We supply schools and drawing offices, and want a drawing compass of our own.
Users change the radius many times an hour. They need to do it quickly without losing accuracy.

1. Volume is 300,000 a year. Aim for a factory cost of €4 or less.
2. It must draw circles from 10 to 300 mm in diameter with no accessory fitted.
3. Going from the smallest circle to the largest must take under 5 seconds. The user must then be able to set the radius to within 0.2 mm by hand. No control may need more than 10 N from a finger.
4. The radius must hold with 10 N pressing up on the needle and 2 N on the lead. A drawn circle must close on itself within 0.3 mm.
5. On circles of 100 to 200 mm, needle and lead must be able to stand upright on the paper.
6. The handle must stay within 2° of the middle between the legs at every radius.
7. It must take standard 2 mm leads, and standard accessories with a shank 3.5 mm in diameter and 10 mm long. Both must change without tools.
8. Pupils will force one foot outward with 20 N while holding the other, or push a foot sideways with 10 N. Nothing may break or stay bent, and the radius should hold.
9. Closed, it must fit a case pocket of 190 × 65 × 20 mm. It may weigh up to 75 g.
10. The maker produces small metal and plastic goods in series. Assembly is by hand with simple jigs, with no filing or selecting of pieces. The smallest milling cutter in the shop is 0.8 mm.

# The design

**What the circles and the case pocket decide**

1. **Leg length and spread.** Each leg is 140 mm from pivot to tip, and the pivots are 10 mm apart. At the stop each leg stands 35° from the handle's axis. The radius is then 2 × (5 + 140.1 × sin 34.7°) = 170 mm, so the largest circle is 339 mm. With 30.3 mm of head and handle above the pivots, the compass is 170 mm long.

2. **Spindle position.** A threaded spindle ties the legs together 33 mm below the pivots. At twice that distance its nuts would stand 90 mm apart at full spread, and the spindle would not fit the 65 mm pocket. Here it is 55 mm long. The price is leverage: the radius changes 4.2 to 4.4 times as fast as the distance between the nuts, and so does any play.

3. **Load on the spindle.** Pressing 10 N on the needle and 2 N on the lead at full spread gives (10 + 2) × 79.8 / (2 × 26.0) = 18 N. Forcing the feet apart with 20 N gives 76 to 80 N, depending on the spread.

**Fast and fine on one spindle**

4. **Why friction alone loses.** The drawing load puts 18.4 × 26.0 = 0.48 N m on each leg. The pivots are set to about 0.29 N m (estimate), which is comfortable to pull against. Friction alone also gives no fine setting.

5. **Why a plain screw loses.** The spindle's thread is 3 mm across with a pitch of 0.5 mm, left-hand on one side and right-hand on the other, with a wheel in the middle. Closed to open takes 19.5 / 0.5 = 39 turns, far more than 5 seconds allow. The nuts must therefore let go.

6. **Two releases, not one.** If only one nut opened, the wheel would stay with the other. Closing from full spread, the free leg would run onto the wheel at a radius of about 90 mm. So each leg has its own half nut and push button.

7. **A buttress thread and a wedge hold the half nut.** With the 30° flanks of an M3 thread, a half nut would hold an estimated 70 N, or 31 N with low friction, and misuse brings up to 80 N. The thread therefore keeps the diameter, pitch and depth of M3 × 0.5, but the flanks that take outward load stand at only 7°. They push a nut off with 80 × tan 7° = 9.8 N. The other flanks stay at 30°; opening the legs with the wheel loads them with about 0.29 / 0.026 = 11 N, which pushes a nut off with 11 × tan 30° = 6.4 N. A spring strong enough to resist 9.8 N directly would exceed the 10 N finger limit. Instead, a 1 mm pin in the button runs in a 27° slot in the half nut. The spring gives 3.1 N at rest and 4.6 N pressed (0.82 N/mm × 3.8 and 5.6 mm), and friction in the wedge does the rest. With a low coefficient of 0.1, a friction angle of 5.7°, the wedge holds 3.1 / (tan 21.3° − 0.1) = 10.7 N. The 1.05 mm slot suits the 0.8 mm cutter.

8. **Release travel.** Pressing the button 1.8 mm draws the nut back 1.8 × tan 27° = 0.92 mm. Its thread then clears the spindle's crests by about 0.26 mm.

9. **Swivels.** The spindle stays square to the handle while the legs tilt, so each half nut slides in a brass swivel that turns in the leg. The swivel's 6 mm square head guides the button along the spindle.

10. **Wheel.** It is 14.5 mm across. At worst, 0.2 mm of radius is 16° of turn, or 2 mm at the rim.

**Keeping the handle in the middle**

11. **Geared legs.** Each leg carries four teeth of a 16-tooth gear, module 0.625, which mesh between the pivots. The legs move 36° each, or 1.6 tooth pitches. Lugs above the teeth meet at full spread.

12. **Squeezed pivots.** Each leg turns on a sleeve nut. A screw and disc spring squeeze the head's cheeks on the leg with about 200 N. This friction keeps the legs from falling when the buttons are pressed, and hides the play under light loads.

**Legs that bear a pupil's hands**

13. **Zinc upper legs.** The spindle's slot and the swivel's hole leave little metal at one place. The 20 N misuse load raises an estimated 206 MPa there, too much for glass-filled polyamide. Machined brass would carry it, but the cost aim favours die-cast zinc, with teeth, lug and grip dots cast in. A bulge adds metal beside the swivel. Pockets in the back take about 7 g out of each leg.

14. **Knees.** With straight knees the tips lean 28° at full spread. Friction knees fold inward and set them upright on circles from 85 to 252 mm. Upright, 10 N on the needle turns the knee with only 10 × 2.9 = 29 N mm, against about 270 N mm of friction (estimate). When straight, a shoulder takes outward load.

15. **Polyamide lower legs.** These are PA6-GF30, 7.8 × 7.2 mm in section. The right one divides into a socket with a 3.6 mm bore and a lead holder on a 3.5 mm shank, so accessories fit the same socket.

**Clamping a brittle lead without tools**

16. **Eye bolts.** A screw pressing on the lead's side would load it at one point. Instead, lead, needle and shank pass through the eye of a bolt, which a thumb nut draws outward. For lead and needle the eye runs on as a groove 7.5 mm long under a hammer head, so the pressure is spread where the foot backs the lead.

**Making**

- Head, needle leg, socket, lead holder: injection-moulded PA6-GF30. Side cores form the slots and bores; the lead holder is moulded round its shank.
- Buttons: moulded acetal, which slides well on the swivel.
- Wheel and thumb nuts: moulded ABS, the wheel round the spindle's knurled collar.
- Legs: die-cast zinc, bores reamed, lacquered.
- Spindle: cold-headed steel, buttress threads rolled, nickel-plated.
- Sleeve nuts, shank, clamp bolts: cold-headed brass, nickel-plated.
- Swivels and half nuts: turned and milled brass.
- Springs coiled; washers stamped; needle headed, pointed, hardened and ground.
- Bought: M2 × 4 screws with locking patch, disc springs, cam pins, M2.5 inserts, leads.

**Assembly**

1. Put swivel and half nut into each leg from behind. A groove marks the left-hand nut.
2. Add spring and button, then press in the cam pin.
3. With the buttons held pressed, slide both legs equally far onto the spindle until the teeth mesh. The wheel's dimple faces left.
4. Peen the spindle's ends, so that it cannot leave the swivels.
5. Fit the head, then needle leg and socket, with sleeve nuts, disc springs and screws. Set the friction.
6. Press the inserts hot into the thumb nuts.
7. Fit clamp bolts, lead holder, lead and needle, then washers and thumb nuts.
8. Try release, relocking and full travel; draw a circle.

**Check against the brief**

1. *Cost:* not costed; pieces and hand assembly have still to be priced at 300,000 a year against the €4. Cast-in features, one bolt for lead and needle, and one thumb nut and washer for all three clamps serve it.
2. *Circles of 10 to 300 mm:* met only while the spindle is centred (radius under 2 mm, diameter 339 mm). With both buttons pressed the spindle floats; off centre, the wheel alone does not reach both ends. Closing the legs on the wheel or opening them fully centres it.
3. *Under 5 seconds:* to be tested. *0.2 mm setting:* to be tested; reversing the wheel has about 65° of dead travel, so the radius is best approached from one side. *10 N:* to be tested; estimated at 6 to 7 N, but a dry button pressed at its edge may exceed 10 N. It then needs a longer guide on the swivel, as a weaker spring would cost the wedge its hold.
4. *Radius holds:* to be tested. The load is 18 N, outward; that way a half nut holds an estimated 10.7 / tan 7° = 87 N with low friction. *Closing within 0.3 mm:* to be tested, but likely to be missed on large circles. Plays add up to about 0.8 mm of radius, and stay hidden only below the pivots' friction, about 2 N at the tip; at full spread the drawing load exceeds it, with 0.48 against 0.29 N m. The instructions, still to be written, must therefore have every setting end by closing the legs with the wheel, past its dead travel, so that the play is already taken up the way the drawing load pushes. If circles still fail to close, the plays in thread and swivels must be cut.
5. *Upright tips:* met, 85 to 252 mm.
6. *Handle:* met. Tooth play of 0.12 mm at 5 mm radius lets it stray about 0.7°.
7. *Leads and accessories:* met, with 0.1 mm of play in both bores before clamping. A thumb nut forced to 0.2 N m may crack a soft lead; if it does, the tip bolt's hammer head must become longer than its 7.5 mm, to spread the pressure further.
8. *Misuse:* holding the radius is to be tested with straight knees: up to 80 N pushes a half nut off with 9.8 N, and the wedge holds 10.7 N with low friction. Relocking must be tested too. The buttress thread has broad crests, which can meet the nut's over 0.31 mm of each 0.5 mm of pitch, against 0.19 mm with an M3 thread; the nut then drops in only when the wheel is turned, by up to 0.31 / 0.5 = 0.62 of a turn. Until then only friction holds the radius, so the crests must be narrowed or every setting must end with that much turn. With folded knees, holding the radius is missed: 20 N at the foot's clamp turns the knee with 20 × 34 = 680 N mm, against about 270 N mm of friction. A catch for the knees has still to be worked out, and the model has none. Bending is to be tested: an estimated 206 MPa outward and 214 MPa sideways, against a yield of about 220 MPa, leaves little margin. If a zinc leg stays bent, it must become thicker than its 5.5 mm. The stress in the polyamide forks and feet has yet to be calculated.
9. *Pocket:* met, 170 × 55 × 15.3 mm with the spindle centred. *Mass:* met; the design figure is 55 g, and the pieces add up to an estimated 63 g.
10. *Maker:* the cutter is met, with a 1.05 mm slot for 0.8 mm, and no piece is filed. Assembly without selecting isn't shown: the machined fits have 0.03 mm of play, and their tolerances are not set yet.

design.py (build123d, millimetres) builds the pieces and their assembly, and ends with product, the parts list, where each made piece names the folder of its shop programs. Its other words: bodies: what moves as one, the first standing still; joins: how the copies of a body hold; joints: a tree, each at 0 in the pose drawn; after: joints that move first; holds_by: the pair that keeps a setting, or hand, or load; stops: copies that meet at the end of a range; loops: pins that close a linkage; couples: gears, screws, belts and cables; springs: their two ends; order: each copy with the way it comes from, and how far; show: about six seconds of the product at work; stands: false if it is held, hung or bolted down; along: threaded on before the wire is fixed; yearly: how many are made in a year; spec: the ratings, loads, sizes and flows of such a product; turn: leaves its place by turning; lead: screwed in along its way. Part 1 of 2:

FILE: design.py
"""Quick-set bow compass: geared head, centre-wheel spindle, two push buttons and two knees."""
from math import acos, asin, atan2, cos, degrees, hypot, radians, sin, sqrt, tan

from build123d import *


DRAFT, SLIDE_DRAFT, CORE_DRAFT = 1.5, 0.6, 2
REACH = 40  # length of the side cores
BORE_PLAY, SLIDE_PLAY = 0.1, 0.03  # in seats that are clamped, and in machined fits
EDGE_R, FLUTE_D = 0.5, 0.8

# Linkage: places on a leg are measured from its pivot, along the leg and outward
PIVOT_X, PIVOT_Z, SPREAD = 5, 139.7, 5
LEG_OFFSET, SWIVEL_AT, KNEE_AT = 2.2, 33.3, 93
OPEN = 30  # further spread of each leg at the stop

# Head
HEAD_W, HEAD_TOP, HEAD_BOTTOM, CHIN_W, CHIN_H = 18.7, 9.8, -20.4, 11, 10.5
HEAD_T, HEAD_EDGE_T, HEAD_EDGE_R, BAND_H = 12, 8.2, 0.7, 0.2
BAND_W, GROOVE_ZS, GROOVE_W, GROOVE_X = 3.5, (4.3, 6.8), 0.7, 3.2
COLLAR_D, COLLAR_H, HANDLE_D, HANDLE_TIP_D, HANDLE_H, HANDLE_FLUTES = 8.7, 3.1, 7, 6.4, 20.5, 16
ROOF_Z, HANDLE_BORE, HANDLE_WALL, PIVOT_SEAT, PIVOT_RECESS_D, RELIEF_W = 7.3, 3.6, 2, 4.3, 5.1, 7

# Upper legs
LEG_W, LEG_CURVE_AT = 7.8, 19
LEG_T, LEG_WALL, TONGUE_T, TONGUE_R = 5.5, 1.5, 2.5, 3.8
LEG_POCKETS = ((6, 24.5, 1.8, 4), (42.5, 86.5, LEG_OFFSET, 4.8))  # in the back: from, to, middle, width
TEETH, SECTOR_TEETH, PRESSURE_ANGLE, ADDENDUM, BACKLASH, HUB_R = 16, 4, 25, 0.55, 0.12, 4.3  # stub teeth
LUG_FROM, LUG_TO, BULGE_AT, BULGE_R, BULGE_BLEND = 3.3, 4.9, 2, 3.3, 8
PASSAGE_W, PASSAGE_H, PASSAGE_R = 3.25, 10, 1
DOT_D, DOT_H, DOT_FIRST, DOT_PITCH, DOT_ROWS, DOT_GAUGE = 2, 0.4, 40.6, 3.55, 14, 3.1

# Lower legs: places are measured from the knee
KNEE_R, KNEE_RECESS_D, SEAM_AT, SOCKET_BOLT_AT, PAD_H, PAD_L = 4.4, 5.6, 15.6, 10, 0.7, 8.2
FOOT_AT, FOOT_IN, TOE_IN, FOOT_FACE, FOOT_H, FOOT_BOLT_AT = 39.7, 2, 7, 3.6, 12.4, 5.4
RIB_R, RIB_H, RIB_PITCH, SHORT_RIBS, LONG_RIBS_FROM, LONG_RIBS_TO = 0.7, 0.4, 1.6, (4.4, 14.1), 17, (36.7, 30.3, 24.3)
LOWER_T, LOWER_WALL, KNEE_SEAT, FORK_FLOOR, POCKET_TO, TIP_BORE_L = 7.2, 1.7, 2.45, 4, 25, 13
KNEE_GAP, KNEE_STOP_FROM = 0.25, 2  # under the shoulder, and where the stop begins
SHANK_D, SHANK_L, SHANK_IN, SHANK_BORE_L = 3.5, 10, 9, 10.4  # standard 3.5 mm shank of compass accessories

# Spindle, wheel and quick release
SPINDLE_D, SPINDLE_L, PITCH = 3, 55, 0.5  # buttress thread as deep as ISO M3, drawn plain: flanks of 7 degrees face the wheel, of 30 degrees the ends; left-hand at -x and right-hand at +x
KNURL_D, RUN_OUT = 3.3, 1
END_D, END_L, END_BORE = 3.5, 0.5, 3.7  # each end of the spindle is peened to a stop, which passes through button and leg
WHEEL_D, WHEEL_T, WHEEL_CROWN, WHEEL_FLUTES = 14.5, 3.5, 0.4, 30
WHEEL_HUB_D, WHEEL_DISH_D, WHEEL_WEB, DIMPLE_D = 5.2, 11.8, 1.5, 1.2
BUTTON_H, BUTTON_FROM, BUTTON_RIM, BUTTON_TO, EAR_W, EAR_AT = 14, 4.4, 8.7, 11.5, 7.8, 0.25
BUTTON_FRONT, BUTTON_PARTING, BUTTON_BACK, BUTTON_EDGE_T, CHEEK_FROM, BUTTON_PLAY = 5.4, 3.6, 8, 8.6, -2.4, 0.1
BRIDGE_FROM, BRIDGE_FLAT, BRIDGE_EDGE, MOUTH_D, MOUTH_L = 8.5, 4.8, 9.6, 4.5, 1
STROKE, TAKE_UP, RAMP = 1.8, 0.4, 27  # the wedge has TAKE_UP to spare for play and wear
PIN_D, PIN_L, PIN_Y, PIN_PLAY, PIN_GRIP = 1, 10, 4.9, 0.05, 0.015  # two diameters from the inner face of the button's cheek
SWIVEL_HOLE, SWIVEL_BORE, SWIVEL_FRONT, SWIVEL_FLOOR, GUIDE_D, STOP_AT = 5.5, 4.4, 2.7, 0.2, 3.1, 1
SWIVEL_HEAD_D, SWIVEL_AF, SWIVEL_SHOULDER, SWIVEL_TAIL, POST_W = 8, 6, 2.8, 6.3, 2
NOSE_BORE, NOSE_BORE_TO, NOSE_TO = 3.8, 3.4, 3.6  # bore and half nut step down inside the swivel's journal, to leave it a wall
NOSE_AT, STEP_X, STEP_D, HALF_NUT_TAIL, MARK_AT, MARK_W, MARK_D = 0.4, 0.9, 4.2, 6.1, 2.2, 0.5, 3.4
SPRING_D, SPRING_WIRE, SPRING_COILS, SPRING_FREE, SPRING_L, SPRING_Y = 3, 0.35, 10, 10.8, 7, 4.5

# Screws and clamps
SCREW_HEAD_D, SCREW_HEAD_H, SLOT_W, SLOT_DEEP = 4, 1.3, 0.5, 0.5  # ISO 1580 M2
SCREW_D, SCREW_PITCH, SCREW_L = 2, 0.4, 4  # ISO M2
JOINT_BORE, SLEEVE_PLAY, SLEEVE_AF, SLEEVE_HEAD_H, SLEEVE_TAP_L, SQUEEZE = 3, 0.04, 4.5, 1, 6.5, 0.4
DISC_D, DISC_BORE, DISC_H = 5, 2.2, 0.5  # DIN 6796 M2, set to about 200 N
BOLT_D, BOLT_PITCH, BOLT_THREAD_L, BOLT_IN_NUT = 2.5, 0.45, 4, 2.8  # ISO M2.5
TIP_EYE_D, SHANK_EYE_D, EYE_RIM, EYE_FLAT, EYE_LEAD_IN, DRAW = 3.8, 5.2, 0.9, 0.5, 0.45, 0.3
HAMMER_L, HAMMER_W, HAMMER_H = 7.5, 4, 2.1  # head of the bolts that clamp lead and needle
WASHER_D, WASHER_BORE, WASHER_T = 8.5, 2.7, 1.21
KNOB_D, KNOB_L, KNOB_HUB_D, KNOB_HUB_L, KNOB_CAP_D, KNOB_CAP_L, KNOB_FLUTES = 9.9, 4.5, 7.4, 0.6, 4.8, 0.7, 24
INSERT_D, INSERT_L, INSERT_HOLE_L = 3.5, 3, 3.5
TIP_D, TIP_OUT, CHISEL = 2, 7.5, 55  # standard 2 mm compass lead
TIP_IN = 11
POINT_D, POINT_L, SHOULDER_D, SHOULDER_L = 0.6, 1.9, 1.2, 1.5

LEFT, RIGHT = -1, 1
SWIVEL_ARM = hypot(LEG_OFFSET, SWIVEL_AT)
SWIVEL_ANGLE = SPREAD + degrees(atan2(LEG_OFFSET, SWIVEL_AT))
SWIVEL_X = PIVOT_X + SWIVEL_ARM * sin(radians(SWIVEL_ANGLE))
SPINDLE_Z = PIVOT_Z - SWIVEL_ARM * cos(radians(SWIVEL_ANGLE))
SWIVEL_D, HALF_NUT_D, NOSE_D = SWIVEL_HOLE - SLIDE_PLAY, SWIVEL_BORE - SLIDE_PLAY, NOSE_BORE - SLIDE_PLAY
PIN_X, LIFT = (STROKE - TAKE_UP) / 2, STROKE * tan(radians(RAMP))
CAM = Pos(0, PIN_Y - PIN_X * tan(radians(RAMP))) * Rot(0, 0, RAMP)  # middle of the slanted slot in a half nut
CAM_L, CAM_W = (STROKE + TAKE_UP) / cos(radians(RAMP)), PIN_D + PIN_PLAY
SLEEVE_D, PIVOT_SLEEVE_L, KNEE_SLEEVE_L = JOINT_BORE - SLEEVE_PLAY, 2 * PIVOT_SEAT - SQUEEZE, 2 * KNEE_SEAT - SQUEEZE
LEG_HOLES = ((0, 0, JOINT_BORE), (LEG_OFFSET, -SWIVEL_AT, SWIVEL_HOLE), (LEG_OFFSET, -KNEE_AT, JOINT_BORE))  # reamed: x, z, diameter
SOCKET_FACE = LEG_W / 2 + PAD_H
SEAM = Pos(0, 0, -SEAM_AT)  # between socket and lead holder
FOOT = Pos(-FOOT_IN, 0, -FOOT_AT) * Rot(0, TOE_IN, 0)  # mouth of the bore, on a right lower leg
BASE = (Align.CENTER, Align.CENTER, Align.MIN)
HANG = (Align.CENTER, Align.CENTER, Align.MAX)


def turned(profile):
    """A body of revolution from its (radius, height) corners."""
    with BuildPart() as body:
        with BuildSketch(Plane.XZ):
            Polygon(*profile, align=None)
        revolve(axis=Axis.Z)
    return body.part


def drafted_box(x0, x1, width, height, z=0, draft=SLIDE_DRAFT):
    """The room that a side core leaves: width by height at its tip x0, widening toward x1."""
    grow = 2 * abs(x1 - x0) * tan(radians(draft))
    with BuildPart() as room:
        for x, more in ((x0, 0), (x1, grow)):
            with BuildSketch(Plane.YZ.offset(x)), Locations((0, z)):
                Rectangle(width + more, height + more)
        loft(ruled=True)
    return room.part


def screw_seats(seat, recess_d):
    """Push fit for a sleeve nut along y, with a recess for the screw in front and a pocket for the hexagon behind."""
    with BuildPart() as seats:
        Cylinder(SLEEVE_D / 2, 2 * seat, rotation=(90, 0, 0))
        with BuildSketch(Plane.XZ.offset(seat)):
            Circle(recess_d / 2)
        extrude(amount=3, taper=-DRAFT)
        with BuildSketch(Plane.XZ.offset(-seat)):
            RegularPolygon(SLEEVE_AF / 2 + BORE_PLAY, 6, major_radius=False)
        extrude(amount=-3)
    return seats.part


def head_room():
    # Slot for the legs, bore of the handle, and room for the wheel near full spread, as far off centre as the spindle's stops let it be
    wheel_z, wheel_r = -SWIVEL_ARM * cos(radians(SWIVEL_ANGLE + OPEN)), WHEEL_D / 2 + 0.3
    with BuildPart() as room:
        add(Rot(0, 90, 0) * drafted_box(-ROOF_Z, REACH, LEG_T, HEAD_W + 4))
        with Locations((0, 0, ROOF_Z)):
            Cone(HANDLE_BORE / 2, HANDLE_BORE / 2 - 0.4, HEAD_TOP + HANDLE_H - HANDLE_WALL - ROOF_Z, align=BASE)
        with BuildSketch(Plane.YZ):
            SlotCenterPoint((0, wheel_z - REACH / 2), (0, wheel_z), 2 * wheel_r)
        extrude(amount=RELIEF_W / 2, both=True)
    return room.part


def make_head():
    """Origin midway between the pivots."""
    collar_top, top = HEAD_TOP + COLLAR_H, HEAD_TOP + HANDLE_H
    corner = (HEAD_W / 2 - HEAD_EDGE_T / 2 * tan(radians(DRAFT)), HEAD_EDGE_T / 2)
    flank = ThreePointArc((-corner[0], corner[1]), (0, HEAD_T / 2 - BAND_H), corner).edge()
    with BuildPart() as grooves:
        path = flank.trim(0.5 + GROOVE_X / flank.length, 1)
        with BuildSketch(Plane(path @ 0, z_dir=path % 0)):
            Circle(GROOVE_W / 2)
        sweep(path=path)
        for end, outward in ((0, -1), (1, 1)):
            with Locations(Plane(path @ end, z_dir=(path % end) * outward)):
                Cone(GROOVE_W / 2, GROOVE_W / 6, GROOVE_W / 2, align=BASE)
        mirror(about=Plane.YZ)
        mirror(about=Plane.XZ)
    with BuildPart() as head:
        with BuildSketch(Plane.XY.offset(HEAD_BOTTOM - 1)):
            with BuildLine():
                add(flank)
                Polyline(corner, (HEAD_W / 2, 0), (-HEAD_W / 2, 0), (-corner[0], corner[1]))
            make_face()
            mirror(about=Plane.XZ)
            fillet([v for v in vertices() if abs(v.Y) > 1], HEAD_EDGE_R)
        extrude(amount=HEAD_TOP - HEAD_BOTTOM + 1)
        fillet(edges().group_by(Axis.Z)[-1], EDGE_R)
        with BuildSketch(Plane.XZ.offset(HEAD_T / 2)), Locations((0, HEAD_TOP - EDGE_R - 0.6)):
            Rectangle(BAND_W, HEAD_TOP - HEAD_BOTTOM, align=(Align.CENTER, Align.MAX))
        band = extrude(amount=-0.5, taper=-45)
        mirror(band, Plane.XZ)
        with BuildSketch(Plane.XZ):
            with BuildLine():
                wide, chin = (HEAD_W / 2 + 0.05, HEAD_BOTTOM + CHIN_H), (CHIN_W / 2, HEAD_BOTTOM)
                Polyline(chin, (0, HEAD_BOTTOM), (0, top), (wide[0], top), wide)
                TangentArc(wide, chin, tangent=(0, -1))
            make_face()
            mirror(about=Plane.YZ)
        extrude(amount=HEAD_T, both=True, taper=SLIDE_DRAFT, mode=Mode.INTERSECT)
        with Locations(*[(0, 0, z) for z in GROOVE_ZS]):
            add(grooves.part, mode=Mode.SUBTRACT)
        with BuildSketch(Plane.XZ):
            with BuildLine():
                Polyline((HANDLE_D / 2, collar_top), (HANDLE_TIP_D / 2, top), (0, top), (0, HEAD_TOP), (COLLAR_D / 2, HEAD_TOP))
                RadiusArc((HANDLE_D / 2, collar_top), (COLLAR_D / 2, HEAD_TOP), 6.5)
            make_face()
            fillet(vertices().group_by(Axis.Y)[-1].sort_by(Axis.X)[-1], 1.2)
        revolve(axis=Axis.Z)
        lean = degrees(atan2((HANDLE_D - HANDLE_TIP_D) / 2, top - collar_top))
        with Locations((0, 0, collar_top + 0.1)), PolarLocations(HANDLE_D / 2 + 0.1, HANDLE_FLUTES, 180 / HANDLE_FLUTES):
            Cylinder(FLUTE_D / 2, HANDLE_H, rotation=(0, -lean, 0), align=BASE, mode=Mode.SUBTRACT)
        add(head_room(), mode=Mode.SUBTRACT)
        with Locations((-PIVOT_X, 0, 0), (PIVOT_X, 0, 0)):
            add(screw_seats(PIVOT_SEAT, PIVOT_RECESS_D), mode=Mode.SUBTRACT)
    return head.part


def gear_tooth():
    # An involute tooth along +x
    pitch_r = PIVOT_X
    base_r = pitch_r * cos(radians(PRESSURE_ANGLE))

    def flank(r, side):
        roll = lambda r: tan(acos(min(base_r / r, 1))) - acos(min(base_r / r, 1))
        half = radians(90 / TEETH) - BACKLASH / 4 / pitch_r + roll(pitch_r) - roll(r)
        return r * cos(half), side * r * sin(half)

    with BuildSketch() as tooth:
        with BuildLine():
            root, tip_r = flank(base_r, 1)[1] + 0.03, pitch_r + ADDENDUM
            Polyline(flank(base_r, -1), (HUB_R - 0.5, -root), (HUB_R - 0.5, root), flank(base_r, 1))
            for side in (-1, 1):
                ThreePointArc(*[flank(r, side) for r in (base_r, pitch_r, tip_r)])
            Line(flank(tip_r, -1), flank(tip_r, 1))
        make_face()
    return tooth.sketch


def leg_passage():
    # Way through a right leg for the spindle as it swings
    with BuildPart() as passage:
        add(drafted_box(-LEG_W / 2 - 1, REACH, PASSAGE_W, PASSAGE_H, draft=CORE_DRAFT))
        fillet(edges().sort_by(SortBy.LENGTH)[-4:], PASSAGE_R)
    return Pos(LEG_OFFSET, 0, -SWIVEL_AT) * Rot(0, SPREAD, 0) * passage.part


def upper_leg(first_tooth):
    """A right upper leg, hanging from its pivot at the origin; first_tooth is in pitches below the line of centres."""
    inner, outer, shoulder = LEG_OFFSET - LEG_W / 2, LEG_OFFSET + LEG_W / 2, KNEE_R - KNEE_AT
    dot_r = (DOT_D**2 / 4 + DOT_H**2) / (2 * DOT_H)
    with BuildPart() as leg:
        with BuildSketch(Plane.XZ):
            with BuildLine():
                crown, throat = Vector(HUB_R, 0).rotate(Axis.Z, 10), (inner, -sqrt(HUB_R**2 - inner**2))
                Polyline(throat, (inner, shoulder), (outer, shoulder), (outer, -LEG_CURVE_AT))
                TangentArc((outer, -LEG_CURVE_AT), crown, tangent=(0, 1))
                ThreePointArc(crown, (-HUB_R, 0), throat)
            make_face()
            with Locations((LEG_OFFSET + BULGE_AT, -SWIVEL_AT)):  # makes up for the swivel's hole, under the button
                Circle(BULGE_R)
            fillet([v for v in vertices() if abs(v.X - outer) < 0.01 and abs(v.Y + SWIVEL_AT) < BULGE_R], BULGE_BLEND)
        extrude(amount=LEG_T / 2, both=True, taper=DRAFT)
        sides = edges().group_by(Axis.Y)
        chamfer([e for e in sides[0] + sides[-1] if e.center().Z > shoulder + 1], 0.3)
        with BuildSketch(Plane.XZ):  # gear sector, and the lug that meets the other leg's at full spread
            with PolarLocations(0, SECTOR_TEETH, 180 - SPREAD + first_tooth * 360 / TEETH, -360 / TEETH * SECTOR_TEETH):
                add(gear_tooth())
            with Locations(Rot(0, 0, -SPREAD - OPEN)):
                Polygon((-PIVOT_X, LUG_TO), (-PIVOT_X, LUG_FROM), (-3.3, 2), (0, 0), (1.5, 3.7), (-2, 5), align=None)
        extrude(amount=LEG_T / 2 - 0.1, both=True)
        with BuildSketch(Plane.XZ), Locations((LEG_OFFSET, -KNEE_AT)):  # tongue
            Circle(TONGUE_R)
            Rectangle(2 * TONGUE_R, KNEE_R + 0.5, align=(Align.CENTER, Align.MIN))
        extrude(amount=TONGUE_T / 2, both=True, taper=DRAFT)
        with Locations(*[(LEG_OFFSET + side * DOT_GAUGE / 2, dot_r - DOT_H - LEG_T / 2, -DOT_FIRST - row * DOT_PITCH) for side in (-1, 1) for row in range(DOT_ROWS)]):
            Sphere(dot_r, arc_size1=35, align=None, rotation=(90, 0, 0))
        for start, end, middle, width in LEG_POCKETS:
            with BuildSketch(Plane.XZ.offset(-LEG_T / 2)), Locations((middle, -(start + end) / 2)):
                SlotOverall(end - start, width, rotation=90)
            extrude(amount=LEG_T - LEG_WALL, taper=2 * DRAFT, mode=Mode.SUBTRACT)
            fillet(edges(Select.LAST).group_by(Axis.Y)[0], EDGE_R)
        for x, z, d in LEG_HOLES:
            with Locations((x, 0, z)):
                Cylinder(d / 2, LEG_T, rotation=(90, 0, 0), mode=Mode.SUBTRACT)
        add(leg_passage(), mode=Mode.SUBTRACT)
    return leg.part


def make_right_leg():
    return upper_leg(first_tooth=1)


def make_left_leg():
    return mirror(upper_leg(first_tooth=1.5), Plane.YZ)


def lower_leg(top, bottom):
    """The length of a right lower leg between two distances from its knee, with ribs and foot outline."""
    ribs = [(k * RIB_PITCH, *SHORT_RIBS) for k in (-1, 0, 1)] + [((k - 1) * RIB_PITCH, LONG_RIBS_FROM, end) for k, end in enumerate(LONG_RIBS_TO)]
    with BuildPart() as leg:
        with BuildSketch(Plane.XZ):
            Circle(KNEE_R - KNEE_GAP)
            Polygon((0, 0), (LEG_W, 0), (LEG_W, KNEE_R), (KNEE_STOP_FROM, KNEE_R), (0, KNEE_R - KNEE_GAP), align=None)
            Rectangle(2 * LEG_W, bottom, align=(Align.CENTER, Align.MAX))
            with Locations((0, -top)):
                Rectangle(LEG_W, bottom - top, align=(Align.CENTER, Align.MAX), mode=Mode.INTERSECT)
            if bottom > FOOT_AT:
                with Locations(Pos(-FOOT_IN, -FOOT_AT) * Rot(0, 0, -TOE_IN)):
                    Polygon((-LEG_W, 0), (-LEG_W, -LEG_W), (LEG_W, -LEG_W), (LEG_W, FOOT_H), (FOOT_FACE, FOOT_H), (FOOT_FACE, 0), align=None, mode=Mode.SUBTRACT)
        extrude(amount=LOWER_T / 2, both=True, taper=SLIDE_DRAFT)
        sides = edges().group_by(Axis.Y)
        fillet([e for e in sides[0] + sides[-1] if abs(e.center().Z + SEAM_AT) > 0.2], EDGE_R)
        for x, start, end in ribs:
            if top < start < bottom:
                origin = (x, RIB_R - RIB_H - LOWER_T / 2, -(start + end) / 2)
                with BuildSketch(Plane(origin, x_dir=(0, 0, 1), z_dir=(1, 0, 0))):
                    SlotOverall(end - start, 2 * RIB_R)
                    split(bisect_by=Plane.XZ)
                revolve(axis=Axis(origin, (0, 0, 1)))
    return leg.part


def fork_slot():
    # Room for the tongue
    with BuildPart() as slot:
        with BuildSketch(Plane.XZ):
            Polygon((-LEG_W, -FORK_FLOOR), (LEG_W, -FORK_FLOOR), (2 * LEG_W, REACH), (-2 * LEG_W, REACH), align=None)
        extrude(amount=(TONGUE_T + BORE_PLAY) / 2, both=True)
    return slot.part


def clamp_rooms(mouth, held_d, eye_d, deep, bolt_at, hammer=False):
    # Bore up z from its mouth for what is held, and the keyed seat of the clamp bolt that crosses it along x
    with BuildPart() as bore, Locations(mouth * Pos(-BORE_PLAY / 2, 0, deep)):
        Cylinder((held_d + BORE_PLAY) / 2, REACH, align=HANG)
    with BuildPart() as seat, Locations(mouth * Pos(held_d / 2 + EYE_RIM + DRAW, 0, bolt_at) * Rot(0, 90, 0)):
        Cylinder((eye_d + BORE_PLAY) / 2, REACH, align=HANG)
        if hammer:
            with Locations((0, 0, BORE_PLAY - held_d / 2 - EYE_RIM)):
                Cylinder(HAMMER_L / 2 + BORE_PLAY, REACH, align=HANG)
            Box(2 * HAMMER_L, HAMMER_W + BORE_PLAY, REACH, align=HANG, mode=Mode.INTERSECT)
        else:
            Box(eye_d - 2 * EYE_FLAT + BORE_PLAY, 2 * eye_d, REACH, align=HANG, mode=Mode.INTERSECT)
        Cylinder(BOLT_D / 2 + BORE_PLAY, LEG_W / 2, align=BASE)
    return bore.part, seat.part

def back_pocket():
    # Keeps the walls of the needle leg even
    start = FORK_FLOOR + LOWER_WALL
    with BuildPart() as pocket:
        with BuildSketch(Plane.XZ.offset(-LOWER_T / 2)), Locations((0, -(start + POCKET_TO) / 2)):
            RectangleRounded(LEG_W - 2 * LOWER_WALL, POCKET_TO - start, 1.2)
        extrude(amount=LOWER_T - LOWER_WALL, taper=DRAFT)
        fillet(edges().group_by(Axis.Y)[0], EDGE_R)
    return pocket.part


def tip_clamp_rooms():
    return clamp_rooms(FOOT, TIP_D, TIP_EYE_D, TIP_BORE_L, FOOT_BOLT_AT, hammer=True)


def shank_clamp_rooms():
    return clamp_rooms(SEAM, SHANK_D, SHANK_EYE_D, SHANK_BORE_L, SEAM_AT - SOCKET_BOLT_AT)


def make_needle_leg():
    with BuildPart() as leg:
        add(lower_leg(-KNEE_R, FOOT_AT + 2))
        add([fork_slot(), screw_seats(KNEE_SEAT, KNEE_RECESS_D), back_pocket(), *tip_clamp_rooms()], mode=Mode.SUBTRACT)
    return mirror(leg.part, Plane.YZ)

def make_socket():
    with BuildPart() as socket:
        add(lower_leg(-KNEE_R, SEAM_AT))
        with BuildSketch(Plane.XZ), Locations((SOCKET_FACE, -SOCKET_BOLT_AT)):
            Rectangle(2 * PAD_H, PAD_L, align=(Align.MAX, Align.CENTER))
        extrude(amount=LOWER_T / 2 - EDGE_R - 0.1, both=True, taper=SLIDE_DRAFT)
        add([fork_slot(), screw_seats(KNEE_SEAT, KNEE_RECESS_D), *shank_clamp_rooms()], mode=Mode.SUBTRACT)
    return socket.part


SHANK_OUTLINE = [(0, -SHANK_IN), (SHANK_D / 2, -SHANK_IN), (SHANK_D / 2, SHANK_L - 0.4), (SHANK_D / 2 - 0.3, SHANK_L), (0, SHANK_L)]


def make_shank():
    # Knurled below z = 0, where the lead holder is moulded round it
    return turned(SHANK_OUTLINE)


def make_lead_holder():
    with BuildPart() as holder:
        add(lower_leg(SEAM_AT, FOOT_AT + 2))
        add([SEAM * make_shank(), *tip_clamp_rooms()], mode=Mode.SUBTRACT)
    return holder.part


def button_rooms():
    # The inside of a button, as three cores leave it
    gap, groove, seat = LEG_T + BUTTON_PLAY, HALF_NUT_TAIL + LIFT + BUTTON_PLAY, SWIVEL_AF / 2 + SPRING_L
    waist, fork = BUTTON_TO - MOUTH_L, (BUTTON_H - EAR_W) / 2 + 0.5
    with BuildPart() as inside:
        add(drafted_box(BUTTON_TO, -REACH, gap, BUTTON_H))  # gap in which the leg swings
        with BuildSketch(Plane.XZ):
            Polygon((BRIDGE_FROM, 0), (REACH, 0), (REACH, EAR_W / 2), (BRIDGE_EDGE, EAR_W / 2), (BRIDGE_FROM, BRIDGE_FLAT / 2), align=None)
            mirror(about=Plane.XZ)
        extrude(amount=LEG_T, both=True, mode=Mode.SUBTRACT)
        with Locations(*[(0, -DOT_H / 2, side * (EAR_W + fork) / 2) for side in (-1, 1)]):  # wider above and below the bridge, for the grip dots
            add(drafted_box(BUTTON_TO, -REACH, gap + DOT_H, fork))
        with Locations((0, groove / 2, 0)):  # keys it on the swivel's square head, and ends the stroke
            add(drafted_box(SWIVEL_AF / 2 + STROKE, -REACH, groove, SWIVEL_AF + BUTTON_PLAY))
        with Locations((0, SPRING_Y - BUTTON_PLAY, 0)):  # the spring's channel
            add(drafted_box(seat, 0, SPRING_D + 4 * BUTTON_PLAY, SPRING_D + 2 * BUTTON_PLAY))
        add(Rot(0, 90, 0) * turned([(0, BRIDGE_FROM), (MOUTH_D / 2, BRIDGE_FROM), (END_BORE / 2, BRIDGE_FROM + MOUTH_L), (END_BORE / 2, waist), (0, waist)]))
    mouth = Rot(0, 90, 90) * turned([(0, waist), (END_BORE / 2, waist), (MOUTH_D / 2, BUTTON_TO), (MOUTH_D / 2 + 0.5, REACH), (0, REACH)])
    with BuildPart() as pin, Locations((PIN_X, PIN_Y, -BUTTON_H / 2 - 0.5)):
        Cylinder((PIN_D - PIN_GRIP) / 2, REACH, align=BASE)
    return pin.part, inside.part, mouth


def make_button():
    """A yoke that straddles the leg and rides on swivel and spindle. Origin on the swivel's axis; it is pressed toward -x."""
    top, flank, parting = BUTTON_H / 2, EAR_W / 2 - 0.3, Plane.XZ.offset(-BUTTON_PARTING)
    with BuildSketch() as outline:
        with BuildLine():
            Polyline((BUTTON_RIM, top), (CHEEK_FROM, top), (CHEEK_FROM, -top), (BUTTON_RIM, -top))
            ThreePointArc((BUTTON_RIM, -top), (BUTTON_TO, 0), (BUTTON_RIM, top))
        make_face()
        fillet(vertices().group_by(Axis.X)[0], 1.5)
    with BuildPart() as button:
        with BuildSketch(parting):  # front cheek with its ear
            add(outline.sketch)
            split(bisect_by=Plane.YZ.offset(BUTTON_FROM))
            with Locations((EAR_AT + BUTTON_FROM / 2, 0)):
                SlotCenterToCenter(BUTTON_FROM, EAR_W)
        extrude(amount=BUTTON_PARTING + BUTTON_FRONT, taper=SLIDE_DRAFT)
        fillet(edges().group_by(Axis.Y)[0], 0.8)
        with BuildSketch(parting):  # rear cheek, over cam pin and spring
            add(outline.sketch)
        extrude(amount=BUTTON_PARTING - BUTTON_BACK, taper=SLIDE_DRAFT)
        fillet(edges().group_by(Axis.Y)[-1].sort_by(Axis.X)[-1], 1.5)
        with BuildSketch(parting):
            add(outline.sketch)
            split(bisect_by=Plane.YZ.offset(BUTTON_FROM + 1), keep=Keep.BOTTOM)
        extrude(amount=BUTTON_PARTING - LEG_T / 2, taper=SLIDE_DRAFT)
        with BuildSketch(Plane.YZ):
            Polygon((-BUTTON_FRONT, 0), (BUTTON_BACK, 0), (BUTTON_BACK, flank), (BUTTON_EDGE_T / 2, top), (0, BUTTON_H), (-BUTTON_EDGE_T / 2, top), (-BUTTON_FRONT, flank), align=None)
            mirror(about=Plane.XZ)
        extrude(amount=REACH, both=True, mode=Mode.INTERSECT)
        add(list(button_rooms()), mode=Mode.SUBTRACT)
    return button.part


def make_swivel():
    # A barrel along y with a square head. Its solid front is the spindle's saddle and end stop, its back guides the half nut
    with BuildPart() as swivel:
        with BuildSketch(Plane.XZ.offset(SWIVEL_FRONT)):
            Circle(SWIVEL_D / 2)
        extrude(amount=-SWIVEL_FRONT - SWIVEL_SHOULDER)
        chamfer(edges().group_by(Axis.Y)[0], 0.2)
        with BuildSketch(Plane.XZ.offset(-SWIVEL_SHOULDER)):
            Circle(SWIVEL_HEAD_D / 2)
            Rectangle(SWIVEL_AF, SWIVEL_AF, mode=Mode.INTERSECT)
        extrude(amount=SWIVEL_SHOULDER - SWIVEL_TAIL)
        for floor, bore in ((SWIVEL_FLOOR, NOSE_BORE), (NOSE_BORE_TO, SWIVEL_BORE)):
            with BuildSketch(Plane.XZ.offset(-floor)):
                Circle(bore / 2)
            extrude(amount=-SWIVEL_TAIL, mode=Mode.SUBTRACT)
        with Locations(*[(0, PIN_Y, side * (POST_W + SWIVEL_AF) / 2) for side in (-1, 1)]):  # tracks that back the cam pin
            Box(SWIVEL_HEAD_D, CAM_W, SWIVEL_AF, mode=Mode.SUBTRACT)
        Cylinder(GUIDE_D / 2, 2 * SWIVEL_D, rotation=(0, 90, 0), mode=Mode.SUBTRACT)
        with BuildSketch(Plane.YZ.offset(STOP_AT)):
            Circle(END_BORE / 2)
        extrude(amount=SWIVEL_D, mode=Mode.SUBTRACT)
    return swivel.part


def make_right_half_nut():
    # A plunger along y with a threaded nose, stepped for the spindle's stop. The cam pin in its slanted slot wedges it in and draws it out
    with BuildPart() as nut:
        for start, size in ((NOSE_AT, NOSE_D), (NOSE_TO, HALF_NUT_D)):
            with BuildSketch(Plane.XZ.offset(-start)):
                Circle(size / 2)
            extrude(amount=start - HALF_NUT_TAIL)
        Cylinder(SPINDLE_D / 2, 2 * HALF_NUT_D, rotation=(0, 90, 0), mode=Mode.SUBTRACT)
        with BuildSketch(Plane.YZ.offset(STEP_X)):
            Circle(STEP_D / 2)
        extrude(amount=HALF_NUT_D, mode=Mode.SUBTRACT)
        with BuildSketch(), Locations(CAM):
            SlotCenterToCenter(CAM_L, CAM_W)
        extrude(amount=HALF_NUT_D, both=True, mode=Mode.SUBTRACT)
    return nut.part


def make_left_half_nut():
    # A groove marks the left-hand thread
    with BuildPart() as nut:
        add(make_right_half_nut())
        with Locations(Pos(0, MARK_AT, 0) * BACK):
            add(tube(SWIVEL_HOLE, MARK_D, MARK_W), mode=Mode.SUBTRACT)
    return nut.part


def make_cam_pin():
    # The knurl on its last 1.5 mm bites in the button
    with BuildPart() as pin:
        Cylinder(PIN_D / 2, PIN_L, align=BASE)
        chamfer(edges().filter_by(GeomType.CIRCLE), 0.15)
    return pin.part


def tube(outside, bore, length, align=BASE):
    with BuildPart() as ring:
        Cylinder(outside / 2, length, align=align)
        Hole(bore / 2)
    return ring.part


def make_spring():
    return tube(SPRING_D, SPRING_D - 2 * SPRING_WIRE, SPRING_L)  # the room of the coil as fitted


def spindle(tip):
    """The wheel is moulded round the knurled collar in its middle; tip is the outline of each end."""
    half = [(KNURL_D / 2, WHEEL_T / 2 - 0.3), (SPINDLE_D / 2, WHEEL_T / 2), *tip]
    return turned([(r, -z) for r, z in reversed(half)] + half)


def make_spindle():
    end = SPINDLE_L / 2
    return spindle([(SPINDLE_D / 2, end - END_L), (END_D / 2, end - END_L), (END_D / 2, end - 0.2), (END_D / 2 - 0.2, end), (0, end)])


def make_wheel():
    rim = WHEEL_D / 2 - WHEEL_CROWN
    with BuildPart() as wheel:
        with BuildSketch(Plane.XZ):
            with BuildLine():
                Polyline((rim, WHEEL_T / 2), (0, WHEEL_T / 2), (0, -WHEEL_T / 2), (rim, -WHEEL_T / 2))
                ThreePointArc((rim, -WHEEL_T / 2), (WHEEL_D / 2, 0), (rim, WHEEL_T / 2))
            make_face()
            for face in (-1, 1):  # dished for the ears of the buttons, pressed with the legs closed
                with Locations(((WHEEL_HUB_D + WHEEL_DISH_D) / 4, face * WHEEL_T / 2)):
                    RectangleRounded((WHEEL_DISH_D - WHEEL_HUB_D) / 2, WHEEL_T - WHEEL_WEB, EDGE_R, mode=Mode.SUBTRACT)
        revolve(axis=Axis.Z)
        with PolarLocations(WHEEL_D / 2 - 0.1, WHEEL_FLUTES, 180 / WHEEL_FLUTES):
            Cylinder(FLUTE_D / 2, WHEEL_T, mode=Mode.SUBTRACT)
        with Locations(((WHEEL_HUB_D + WHEEL_DISH_D) / 4, 0, 0.3 - WHEEL_WEB / 2)):  # marks the left-hand side
            Cylinder(DIMPLE_D / 2, 1, align=HANG, mode=Mode.SUBTRACT)
        add(make_spindle(), mode=Mode.SUBTRACT)
    return wheel.part


def make_joint_screw():
    """Slotted pan head on z = 0."""
    with BuildPart() as screw:
        Cylinder(SCREW_HEAD_D / 2, SCREW_HEAD_H, align=BASE)
        fillet(edges().group_by(Axis.Z)[-1], EDGE_R)
        Cylinder(SCREW_D / 2, SCREW_L, align=HANG)
        chamfer(edges().group_by(Axis.Z)[0], 0.2)
        with Locations((0, 0, SCREW_HEAD_H)):
            Box(2 * SCREW_HEAD_D, SLOT_W, 2 * SLOT_DEEP, mode=Mode.SUBTRACT)
    return screw.part


def sleeve_nut(length):
    # Hexagon on z = 0; the joint turns on the sleeve, which ends short of the screw's seat
    with BuildPart() as sleeve:
        with BuildSketch():
            RegularPolygon(SLEEVE_AF / 2, 6, major_radius=False)
        extrude(amount=SLEEVE_HEAD_H)
        Cylinder(SLEEVE_D / 2, length, align=HANG)
        chamfer(edges().group_by(Axis.Z)[0], 0.15)
        Hole((SCREW_D - SCREW_PITCH) / 2)
        with Locations((0, 0, -length)):
            Cylinder(SCREW_D / 2, SLEEVE_TAP_L, align=BASE, mode=Mode.SUBTRACT)
    return sleeve.part


def make_pivot_sleeve():
    return sleeve_nut(PIVOT_SLEEVE_L)


def make_knee_sleeve():
    return sleeve_nut(KNEE_SLEEVE_L)


def clamp_bolt(head, held_d, eye_l, face):
    # Along z, with its countersunk eye along x at the origin
    with BuildPart() as bolt:
        add(head)
        Cylinder(BOLT_D / 2, face + WASHER_T + BOLT_IN_NUT, align=BASE)
        chamfer(edges().group_by(Axis.Z)[-1], 0.25)
        with Locations(*[Pos(side * eye_l / 2, 0, BORE_PLAY / 2) * Rot(0, side * 90, 0) for side in (-1, 1)]):
            CounterSinkHole((held_d + BORE_PLAY) / 2, (held_d + BORE_PLAY) / 2 + EYE_LEAD_IN, counter_sink_angle=90)
    return bolt.part


def make_tip_bolt():
    # The eye runs on as a groove under a hammer head, which presses the lead where the foot backs it and keeps the eye in line
    with BuildPart() as head:
        Cylinder(HAMMER_L / 2, HAMMER_H, align=HANG)
        Cylinder(TIP_EYE_D / 2, TIP_D / 2 + EYE_RIM, align=BASE)
        fillet(edges().filter_by(GeomType.CIRCLE), 0.2)
        Box(2 * HAMMER_L, HAMMER_W, 2 * HAMMER_L, mode=Mode.INTERSECT)
    return clamp_bolt(head.part, TIP_D, HAMMER_L, FOOT_FACE)


def make_socket_bolt():
    # Two flats keep the eye in line with the bore
    eye_l = SHANK_EYE_D - 2 * EYE_FLAT
    with BuildPart() as head:
        Cylinder(SHANK_EYE_D / 2, SHANK_D + 2 * EYE_RIM)
        fillet(edges().filter_by(GeomType.CIRCLE), 0.2)
        Box(eye_l, 2 * SHANK_EYE_D, 2 * SHANK_EYE_D, mode=Mode.INTERSECT)
    return clamp_bolt(head.part, SHANK_D, eye_l, SOCKET_FACE)


def make_clamp_washer():
    return tube(WASHER_D, WASHER_BORE, WASHER_T)


def make_thumb_nut():
    """Its hub bears on z = 0."""
    rim_l = KNOB_L - KNOB_HUB_L - KNOB_CAP_L
    with BuildPart() as knob:
        with Locations((0, 0, KNOB_HUB_L)):
            Cylinder(KNOB_D / 2, rim_l, align=BASE)
        chamfer(edges().filter_by(GeomType.CIRCLE), 0.25)
        with PolarLocations(KNOB_D / 2 + 0.05, KNOB_FLUTES, 180 / KNOB_FLUTES):
            Cylinder(FLUTE_D / 2, KNOB_L, align=BASE, mode=Mode.SUBTRACT)
        Cylinder(KNOB_HUB_D / 2, KNOB_HUB_L, align=BASE)
        Cylinder(KNOB_CAP_D / 2, KNOB_L, align=BASE)
        fillet(edges().group_by(Axis.Z)[-1], 0.3)
        Cylinder(INSERT_D / 2, INSERT_HOLE_L, align=BASE, mode=Mode.SUBTRACT)
    return knob.part


NEEDLE_POINT = [(0, 0), (POINT_D / 2, POINT_L), (SHOULDER_D / 2, POINT_L), (TIP_D / 2, POINT_L + SHOULDER_L)]


def make_needle():
    """Point at the origin; the shoulder keeps it from sinking in."""
    return turned([*NEEDLE_POINT, (TIP_D / 2, TIP_OUT + TIP_IN), (0, TIP_OUT + TIP_IN)])


def make_lead():
    with BuildPart() as lead:
        Cylinder(TIP_D / 2, TIP_OUT + TIP_IN, align=BASE)
        split(bisect_by=Plane(Pos(0.4 - TIP_D / 2, 0, 0) * Rot(0, -CHISEL, 0)))
    return lead.part


def make_disc_spring():
    return tube(DISC_D, DISC_BORE, DISC_H)  # the room of its cone as pressed


def make_insert():
    return tube(INSERT_D, BOLT_D, INSERT_L, HANG)


# Places in the product, for either side
def pivot_at(side):
    return Pos(side * PIVOT_X, 0, PIVOT_Z)


def leg_at(side):
    return pivot_at(side) * Rot(0, -side * SPREAD, 0)


def swivel_at(side):
    return Pos(side * SWIVEL_X, 0, SPINDLE_Z) * Rot(0, 90 - side * 90, 0)


def knee_at(side):
    return leg_at(side) * Pos(side * LEG_OFFSET, 0, -KNEE_AT)


def foot_at(side):
    return knee_at(side) * Pos(-side * FOOT_IN, 0, -FOOT_AT) * Rot(0, side * TOE_IN, 0)


FRONT, BACK = Rot(90, 0, 0), Rot(-90, 0, 0)
CLAMPS = [  # where each bolt crosses what it holds, z outward, and the face under its washer
    (foot_at(LEFT) * Pos(0, 0, FOOT_BOLT_AT) * Rot(0, -90, 0), FOOT_FACE),
    (foot_at(RIGHT) * Pos(0, 0, FOOT_BOLT_AT) * Rot(0, 90, 0), FOOT_FACE),
    (knee_at(RIGHT) * Pos(0, 0, -SOCKET_BOLT_AT) * Rot(0, 90, 0), SOCKET_FACE),
]

if __name__ == "__main__":
    sides = (LEFT, RIGHT)
    button, swivel, spring, cam_pin = make_button(), make_swivel(), make_spring(), make_cam_pin()
    screw, pivot_sleeve, knee_sleeve, disc_spring = make_joint_screw(), make_pivot_sleeve(), make_knee_sleeve(), make_disc_spring()
    tip_bolt, washer, thumb_nut, insert = make_tip_bolt(), make_clamp_washer(), make_thumb_nut(), make_insert()
    spindle_at = Pos(0, 0, SPINDLE_Z) * Rot(0, 90, 0)
    assembly = Compound(children=[
        Pos(0, 0, PIVOT_Z) * make_head(),  # Head-1
        leg_at(LEFT) * make_left_leg(),  # Left leg-1
        leg_at(RIGHT) * make_right_leg(),  # Right leg-1
        *[pivot_at(side) * FRONT * Pos(0, 0, PIVOT_SEAT) * disc_spring for side in sides],  # Disc spring
        *[pivot_at(side) * FRONT * Pos(0, 0, PIVOT_SEAT + DISC_H) * Rot(0, 0, slot) * screw for side, slot in zip(sides, (20, 65))],  # Joint screw
        *[pivot_at(side) * BACK * Pos(0, 0, PIVOT_SEAT) * pivot_sleeve for side in sides],  # Pivot sleeve
        spindle_at * make_spindle(),  # Spindle-1
        spindle_at * make_wheel(),  # Wheel-1
        *[swivel_at(side) * swivel for side in sides],  # Swivel
        swivel_at(LEFT) * make_left_half_nut(),  # Left half nut-1
        swivel_at(RIGHT) * make_right_half_nut(),  # Right half nut-1
        *[swivel_at(side) * Pos(SWIVEL_AF / 2, SPRING_Y, 0) * Rot(0, 90, 0) * spring for side in sides],  # Spring
        *[swivel_at(side) * button for side in sides],  # Button
        *[swivel_at(side) * Pos(PIN_X, PIN_Y, -PIN_L / 2) * cam_pin for side in sides],  # Cam pin
        knee_at(LEFT) * make_needle_leg(),  # Needle leg-1
        knee_at(RIGHT) * make_socket(),  # Socket-1
        knee_at(RIGHT) * make_lead_holder(),  # Lead holder-1
        knee_at(RIGHT) * SEAM * make_shank(),  # Shank-1
        *[knee_at(side) * FRONT * Pos(0, 0, KNEE_SEAT) * disc_spring for side in sides],  # Disc spring
        *[knee_at(side) * FRONT * Pos(0, 0, KNEE_SEAT + DISC_H) * Rot(0, 0, slot) * screw for side, slot in zip(sides, (125, 0))],  # Joint screw
        *[knee_at(side) * BACK * Pos(0, 0, KNEE_SEAT) * knee_sleeve for side in sides],  # Knee sleeve
        *[place * tip_bolt for place, face in CLAMPS[:2]],  # Tip bolt
        CLAMPS[2][0] * make_socket_bolt(),  # Socket bolt-1
        *[place * Pos(0, 0, face) * washer for place, face in CLAMPS],  # Clamp washer
        *[place * Pos(0, 0, face + WASHER_T) * thumb_nut for place, face in CLAMPS],  # Thumb nut
        *[place * Pos(0, 0, face + WASHER_T) * Rot(180, 0, 0) * insert for place, face in CLAMPS],  # Insert
        foot_at(LEFT) * Pos(0, 0, -TIP_OUT) * make_needle(),  # Needle-1
        foot_at(RIGHT) * Pos(0, 0, -TIP_OUT) * make_lead(),  # Lead-1
    ])


# How the product moves and goes together
def point(place, x=0, y=0, z=0):
    return list((place * Pos(x, y, z)).position)


def way(place, sense=1):
    return list(place.z_axis.direction * sense)


def wheel_angle(spread):
    """Degrees of the wheel that spread each leg so much further."""
    return (PIVOT_X + SWIVEL_ARM * sin(radians(SWIVEL_ANGLE + spread)) - SWIVEL_X) / PITCH * 360


def thread(male, d, pitch, start, end):
    return {"male": male, "d": d, "pitch": pitch, "from": start, "to": end}


def made(name, material, finish, *threads, **words):
    return {name: {"folder": name.lower().replace(" ", "_"), "material": material, "finish": finish, **({"threads": threads} if threads else {}), **words}}


def sleeve_thread(length):
    return thread(False, SCREW_D, SCREW_PITCH, [0, 0, -length], [0, 0, min(SLEEVE_TAP_L - length, SLEEVE_HEAD_H)])


def bolt_thread(face):
    tip = face + WASHER_T + BOLT_IN_NUT
    return thread(True, BOLT_D, BOLT_PITCH, [0, 0, tip], [0, 0, tip - BOLT_THREAD_L])

def leg_steps(name, n):
    side = (LEFT, RIGHT)[n - 1]
    return [
        {"group": f"{name} button", "steps": [{"put": [f"Button-{n}"]}, {"put": [f"Spring-{n}"], "from": [-side, 0, 0], "travel": 15}]},
        {"group": f"{name} leg", "steps": [
            {"put": [f"{name.title()} leg-1"]},
            {"put": [f"Swivel-{n}"], "from": [0, 1, 0], "travel": 8},
            {"put": [f"{name.title()} half nut-1"], "from": [0, 1, 0], "travel": 8},
            {"put": [f"@{name} button"], "from": [side, 0, 0], "travel": 15},
            {"put": [f"Cam pin-{n}"], "from": [0, 0, 1], "travel": 15}]}]


def clamp_joints(n, held, on, grip, bore, travel):
    # Half a turn of the thumb nut frees what it holds, to be set or pulled out; it may then also turn in its bore
    place = CLAMPS[n - 1][0]
    return [
        {"name": f"{held} nut", "type": "screw", "on": on, "moves": f"{held} nut", "at": point(place), "axis": way(place), "pitch": BOLT_PITCH, "range": [0, 360 * INSERT_HOLE_L / BOLT_PITCH], "comes_out": True},
        {"name": held, "type": "slide", "on": on, "moves": held, "at": point(place), "axis": way(bore, -1), "range": travel,
         "after": {f"{held} nut": 180}, "comes_out": True, "holds_by": grip}]

def clamp_steps(n, bolt, held, held_from):
    out, inward = (way(CLAMPS[n - 1][0], sense) for sense in (1, -1))
    return [
        {"put": [bolt], "from": inward, "travel": 13},
        {"put": [held], "from": way(held_from, -1), "travel": 14},
        {"put": [f"Clamp washer-{n}"], "from": out, "travel": 8},
        {"group": f"thumb nut {n}", "steps": [{"put": [f"Thumb nut-{n}"]}, {"put": [f"Insert-{n}"], "from": inward, "travel": 6}]},
        {"put": [f"@thumb nut {n}"], "from": out, "travel": 8}]


# The closing stop is the inner corner of each foot, across and along the leg from its pivot
heel = LEG_W / 2 - LEG_OFFSET, KNEE_AT + FOOT_AT - (LEG_W / 2 - FOOT_IN) * tan(radians(TOE_IN))
CLOSE = -SPREAD - degrees(asin(PIVOT_X / hypot(*heel)) - atan2(*heel))  # the feet meet
FOLD = degrees(atan2(FORK_FLOOR, LEG_W / 2) + acos(TONGUE_R / hypot(FORK_FLOOR, LEG_W / 2)))  # the fork's floor meets the tongue
BLACK, BLUE = "#2a2a2c plastic", "#b4d7f5 paint"
SIDES = (("left", LEFT, 1), ("right", RIGHT, 2))

product = {
    "name": "Quick-set bow compass",
    "yearly": 300000,
    "pieces": {
        **made("Head", "PA6-GF30", BLACK),
        **made("Left leg", "zinc", BLUE),
        **made("Right leg", "zinc", BLUE),
        **made("Needle leg", "PA6-GF30", BLACK),
        **made("Socket", "PA6-GF30", BLACK),
        **made("Lead holder", "PA6-GF30", BLACK),
        **made("Button", "acetal (POM)", BLACK),
        **made("Wheel", "ABS", BLACK),
        **made("Thumb nut", "ABS", BLACK),
        # The spindle's thread at -x and the left half nut's are left-handed; each nut has only the arc that lies behind the spindle
        **made("Spindle", "cold-heading steel C10C", "nickel", *[thread(True, SPINDLE_D, PITCH, [0, 0, side * (SPINDLE_L / 2 - END_L)], [0, 0, side * (WHEEL_T / 2 + RUN_OUT)]) for side in (LEFT, RIGHT)], set=True),
        **made("Swivel", "brass C360", "nickel"),
        **made("Left half nut", "brass C360", "brass", thread(False, SPINDLE_D, PITCH, [-NOSE_D / 2, 0, 0], [STEP_X, 0, 0])),
        **made("Right half nut", "brass C360", "brass", thread(False, SPINDLE_D, PITCH, [-NOSE_D / 2, 0, 0], [STEP_X, 0, 0])),
        **made("Spring", "spring steel", "steel"),
        **made("Pivot sleeve", "brass C260", "nickel", sleeve_thread(PIVOT_SLEEVE_L)),
        **made("Knee sleeve", "brass C260", "nickel", sleeve_thread(KNEE_SLEEVE_L)),
        **made("Shank", "brass C260", "nickel"),
        **made("Tip bolt", "brass C260", "nickel", bolt_thread(FOOT_FACE)),
        **made("Socket bolt", "brass C260", "nickel", bolt_thread(SOCKET_FACE)),
        **made("Clamp washer", "steel DC01", "nickel"),
        **made("Needle", "stainless steel 420", "stainless steel"),
        "Lead": {"bought": "compass lead 2 mm, chisel point", "material": "graphite", "finish": "graphite", "grams": 0.12},
        "Joint screw": {"bought": "slotted pan head screw ISO 1580 M2x4 with locking patch", "material": "steel", "finish": "nickel", "grams": 0.2,
                        "threads": [thread(True, SCREW_D, SCREW_PITCH, [0, 0, -SCREW_L], [0, 0, 0])]},
        "Disc spring": {"bought": "conical spring washer DIN 6796 M2", "material": "spring steel", "finish": "blackened steel", "grams": 0.05},
        "Cam pin": {"bought": "hinge pin 1x10, knurled at one end", "material": "stainless steel", "finish": "stainless steel", "grams": 0.06},
        "Insert": {"bought": "INSERT M2.5x3"},
    },
    "bodies": {
        "head": ["Head-1"],
        "left leg": ["Left leg-1"], "right leg": ["Right leg-1"],
        "spindle": ["Spindle-1", "Wheel-1"],
        "left swivel": ["Swivel-1", "Spring-1"], "right swivel": ["Swivel-2", "Spring-2"],
        "left half nut": ["Left half nut-1"], "right half nut": ["Right half nut-1"],
        "left button": ["Button-1", "Cam pin-1"], "right button": ["Button-2", "Cam pin-2"],
        "left shin": ["Needle leg-1", "Joint screw-3", "Disc spring-3", "Knee sleeve-1", "Tip bolt-1", "Clamp washer-1"],
        "right shin": ["Socket-1", "Joint screw-4", "Disc spring-4", "Knee sleeve-2", "Socket bolt-1", "Clamp washer-3"],
        "lead holder": ["Lead holder-1", "Shank-1", "Tip bolt-2", "Clamp washer-2"],
        "needle": ["Needle-1"], "lead": ["Lead-1"],
        **{f"{held} nut": [f"Thumb nut-{n}", f"Insert-{n}"] for n, held in enumerate(("needle", "lead", "lead holder"), 1)},
    },
    "joins": [
        ["Wheel-1", "Spindle-1", "overmould"], ["Lead holder-1", "Shank-1", "overmould"],
        *[[f"Cam pin-{n}", f"Button-{n}", "press"] for n in (1, 2)],
        *[[f"Insert-{n}", f"Thumb nut-{n}", "press"] for n in (1, 2, 3)],  # set hot, so that the plastic fills their knurls
    ],
    "joints": [
        # Screws and disc springs squeeze the head's cheeks on the legs; the half nuts hold the radius
        *[{"name": f"{name} leg", "type": "hinge", "on": "head", "moves": f"{name} leg", "at": point(pivot_at(side)), "axis": [0, -side, 0], "range": [CLOSE, OPEN],
           "holds_by": ["Head-1", f"{name.title()} leg-1"]} for name, side, n in SIDES],
        {"name": "left swivel", "type": "hinge", "on": "left leg", "moves": "left swivel", "at": point(swivel_at(LEFT)), "axis": [0, 1, 0], "range": [-OPEN, -CLOSE]},
        # The spindle turns in both swivels; the half nuts, one of each hand, feed it
        {"name": "wheel", "type": "turn-slide", "on": "left swivel", "moves": "spindle", "at": [0, 0, SPINDLE_Z], "axis": [-1, 0, 0], "range": {"turn": [wheel_angle(CLOSE), wheel_angle(OPEN)]}},
        {"name": "right thread", "type": "turn-slide", "on": "spindle", "moves": "right swivel", "at": [0, 0, SPINDLE_Z], "axis": [-1, 0, 0]},
        *[{"name": f"{name} button", "type": "slide", "on": f"{name} swivel", "moves": f"{name} button", "at": point(swivel_at(side)), "axis": [-side, 0, 0], "range": [0, STROKE]} for name, side, n in SIDES],
        *[{"name": f"{name} release", "type": "slide", "on": f"{name} swivel", "moves": f"{name} half nut", "at": point(swivel_at(side)), "axis": [0, 1, 0], "range": [0, LIFT]} for name, side, n in SIDES],
        # A knee folds at any spread, as far as the other leg leaves it room, not only at full spread
        *[{"name": f"{name} knee", "type": "hinge", "on": f"{name} leg", "moves": f"{name} shin", "at": point(knee_at(side)), "axis": [0, side, 0], "range": [0, FOLD],
           "after": {"wheel.turn": wheel_angle(OPEN)}, "holds_by": [fork, f"{name.title()} leg-1"]} for (name, side, n), fork in zip(SIDES, ("Needle leg-1", "Socket-1"))],
        *clamp_joints(1, "needle", "left shin", ["Tip bolt-1", "Needle-1"], foot_at(LEFT), [TIP_IN - TIP_BORE_L, TIP_BORE_L]),
        *clamp_joints(3, "lead holder", "right shin", ["Socket bolt-1", "Shank-1"], knee_at(RIGHT), [0, SHANK_BORE_L]),
        *clamp_joints(2, "lead", "lead holder", ["Tip bolt-2", "Lead-1"], foot_at(RIGHT), [TIP_IN - TIP_BORE_L, TIP_BORE_L]),
    ],
    "loops": [
        *[{"between": ["right leg", "right swivel"], "at": point(swivel_at(RIGHT), y=wall * (LEG_T + PASSAGE_W) / 4), "axis": [0, 1, 0]} for wall in (-1, 1)],
        *[{"between": [f"{name} half nut", f"{name} button"], "type": "slot", "at": point(swivel_at(side), PIN_X, PIN_Y), "axis": [0, 0, 1],
           "along": list((swivel_at(side) * CAM).x_axis.direction)} for name, side, n in SIDES],
    ],
    "couples": [
        {"follows": "right leg", "drive": "left leg", "ratio": 1, "between": ["Right leg-1", "Left leg-1"]},
        # The feeds hold only while the half nuts are in: with both buttons pressed the legs slide along the spindle, which floats between its end stops
        {"follows": "wheel.slide", "drive": "wheel.turn", "ratio": -PITCH / 360, "between": ["Spindle-1", "Left half nut-1"], "left": True},
        {"follows": "right thread.slide", "drive": "right thread.turn", "ratio": PITCH / 360, "between": ["Right half nut-1", "Spindle-1"]},
    ],
    "springs": [{"copy": f"Spring-{n}", "from": [f"{name} swivel", point(swivel_at(side), SWIVEL_AF / 2, SPRING_Y)],
                 "to": [f"{name} button", point(swivel_at(side), SWIVEL_AF / 2 + SPRING_L, SPRING_Y)]} for name, side, n in SIDES],
    "stops": [
        {"joint": "left leg", "at": CLOSE, "between": ["Needle leg-1", "Lead holder-1"]},
        {"joint": "left leg", "at": OPEN, "between": ["Left leg-1", "Right leg-1"]},
        *[{"joint": f"{name} button", "at": 0, "between": [f"{name.title()} half nut-1", "Spindle-1"]} for name, side, n in SIDES],
        *[{"joint": f"{name} button", "at": STROKE, "between": [f"Button-{n}", f"Swivel-{n}"]} for name, side, n in SIDES],
        *[{"joint": f"{name} knee", "at": end, "between": [fork, f"{name.title()} leg-1"]} for (name, side, n), fork in zip(SIDES, ("Needle leg-1", "Socket-1")) for end in (0, FOLD)],
    ],
